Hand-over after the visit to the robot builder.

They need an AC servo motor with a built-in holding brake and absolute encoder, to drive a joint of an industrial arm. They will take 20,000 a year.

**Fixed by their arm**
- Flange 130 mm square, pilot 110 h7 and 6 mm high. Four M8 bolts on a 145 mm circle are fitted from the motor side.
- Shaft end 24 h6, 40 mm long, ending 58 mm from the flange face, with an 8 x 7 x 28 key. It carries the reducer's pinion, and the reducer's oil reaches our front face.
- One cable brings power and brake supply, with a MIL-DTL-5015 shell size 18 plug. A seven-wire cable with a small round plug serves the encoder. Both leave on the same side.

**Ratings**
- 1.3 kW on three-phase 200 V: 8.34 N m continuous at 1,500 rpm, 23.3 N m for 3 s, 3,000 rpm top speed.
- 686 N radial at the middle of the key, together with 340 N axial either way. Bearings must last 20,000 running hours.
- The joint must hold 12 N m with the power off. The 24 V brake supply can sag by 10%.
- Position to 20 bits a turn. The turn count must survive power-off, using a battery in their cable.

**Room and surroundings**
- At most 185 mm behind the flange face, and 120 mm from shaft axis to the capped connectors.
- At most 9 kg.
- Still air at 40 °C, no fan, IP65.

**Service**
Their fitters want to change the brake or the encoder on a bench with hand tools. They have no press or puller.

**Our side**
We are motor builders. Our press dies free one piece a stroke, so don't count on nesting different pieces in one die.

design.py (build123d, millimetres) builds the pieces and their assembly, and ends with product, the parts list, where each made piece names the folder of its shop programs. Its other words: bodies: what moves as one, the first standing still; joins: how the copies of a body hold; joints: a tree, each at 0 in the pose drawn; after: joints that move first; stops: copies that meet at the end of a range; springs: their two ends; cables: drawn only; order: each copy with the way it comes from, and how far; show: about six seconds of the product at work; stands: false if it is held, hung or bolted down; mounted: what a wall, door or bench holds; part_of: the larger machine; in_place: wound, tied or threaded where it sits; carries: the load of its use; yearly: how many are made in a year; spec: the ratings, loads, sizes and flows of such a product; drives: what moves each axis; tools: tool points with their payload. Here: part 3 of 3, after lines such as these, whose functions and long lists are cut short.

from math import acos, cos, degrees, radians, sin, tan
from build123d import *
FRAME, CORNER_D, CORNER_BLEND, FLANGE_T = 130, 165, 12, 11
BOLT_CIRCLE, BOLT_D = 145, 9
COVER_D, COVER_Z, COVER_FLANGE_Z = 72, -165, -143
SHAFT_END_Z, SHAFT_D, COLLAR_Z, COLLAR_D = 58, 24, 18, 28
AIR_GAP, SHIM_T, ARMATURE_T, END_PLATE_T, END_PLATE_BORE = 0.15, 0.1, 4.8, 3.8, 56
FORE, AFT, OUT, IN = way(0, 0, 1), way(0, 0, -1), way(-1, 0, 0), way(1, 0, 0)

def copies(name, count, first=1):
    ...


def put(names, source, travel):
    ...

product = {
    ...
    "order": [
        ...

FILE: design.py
        # a sleeve through the seal's bore backs the inner ring while the shaft is pressed in
        put("@rotor", AFT, 95), put("Circlip-1", FORE, 75), put("Shaft seal-1", FORE, 70),
        put("Housing O-ring-1", AFT, 135), put("@housing", AFT, 135), put(copies("Tie washer", 4), FORE, 20), put(copies("Tie screw", 4), FORE, 35),
        # No press: with 24 V on the brake its disc floats, and the shaft is turned until the spline drops in. Skirt, bearing, plug and spline enter in that order.
        # The rear end comes off the same way, and leaves the bearing on the shaft.
        put("@rear end", AFT, 75), put(copies("Tie washer", 4, 5), AFT, 50), put(copies("Tie screw", 4, 5), AFT, 70),
        put("Encoder frame-1", AFT, 15), put("@code wheel", AFT, 20), put("Disc hub screw-1", AFT, 20),
        put("@encoder board", AFT, 15), put(copies("Encoder screw", 3), AFT, 25), put("Board plug-1", IN, 10),
        # the shaft is spun, and the encoder stores its zero against the phase voltage
        put("Cover O-ring-1", AFT, 25), put("@cover", AFT, 30), put(copies("Cover screw", 3), AFT, 35),
        put("Power dust cap-1", OUT, 55), put("Encoder dust cap-1", OUT, 55), put("Shaft key-1", OUT, 15),
    ],
    "show": [
        {"move": {"brake": AIR_GAP}, "seconds": 0.3},
        {"move": {"shaft": 90}, "seconds": 0.8},
        {"move": {"shaft": -90}, "seconds": 1},
        {"move": {"shaft": 1080}, "seconds": 3.6},
        {"move": {"brake": 0}, "seconds": 0.3},
    ],
    "carries": [{"on": ["Shaft-1"], "newtons": 686}],
    "spec": {
        "grams": 8000,
        "size": [SHAFT_END_Z - COVER_Z, None, FRAME],
        "volts": 200, "watts": 1300, "ip": 65,
        "mates": [["Front shield-1", f"PCD {BOLT_CIRCLE}"]],
        "loads": [{"joint": "shaft", "newton_metres": 23.3}],
    },
}
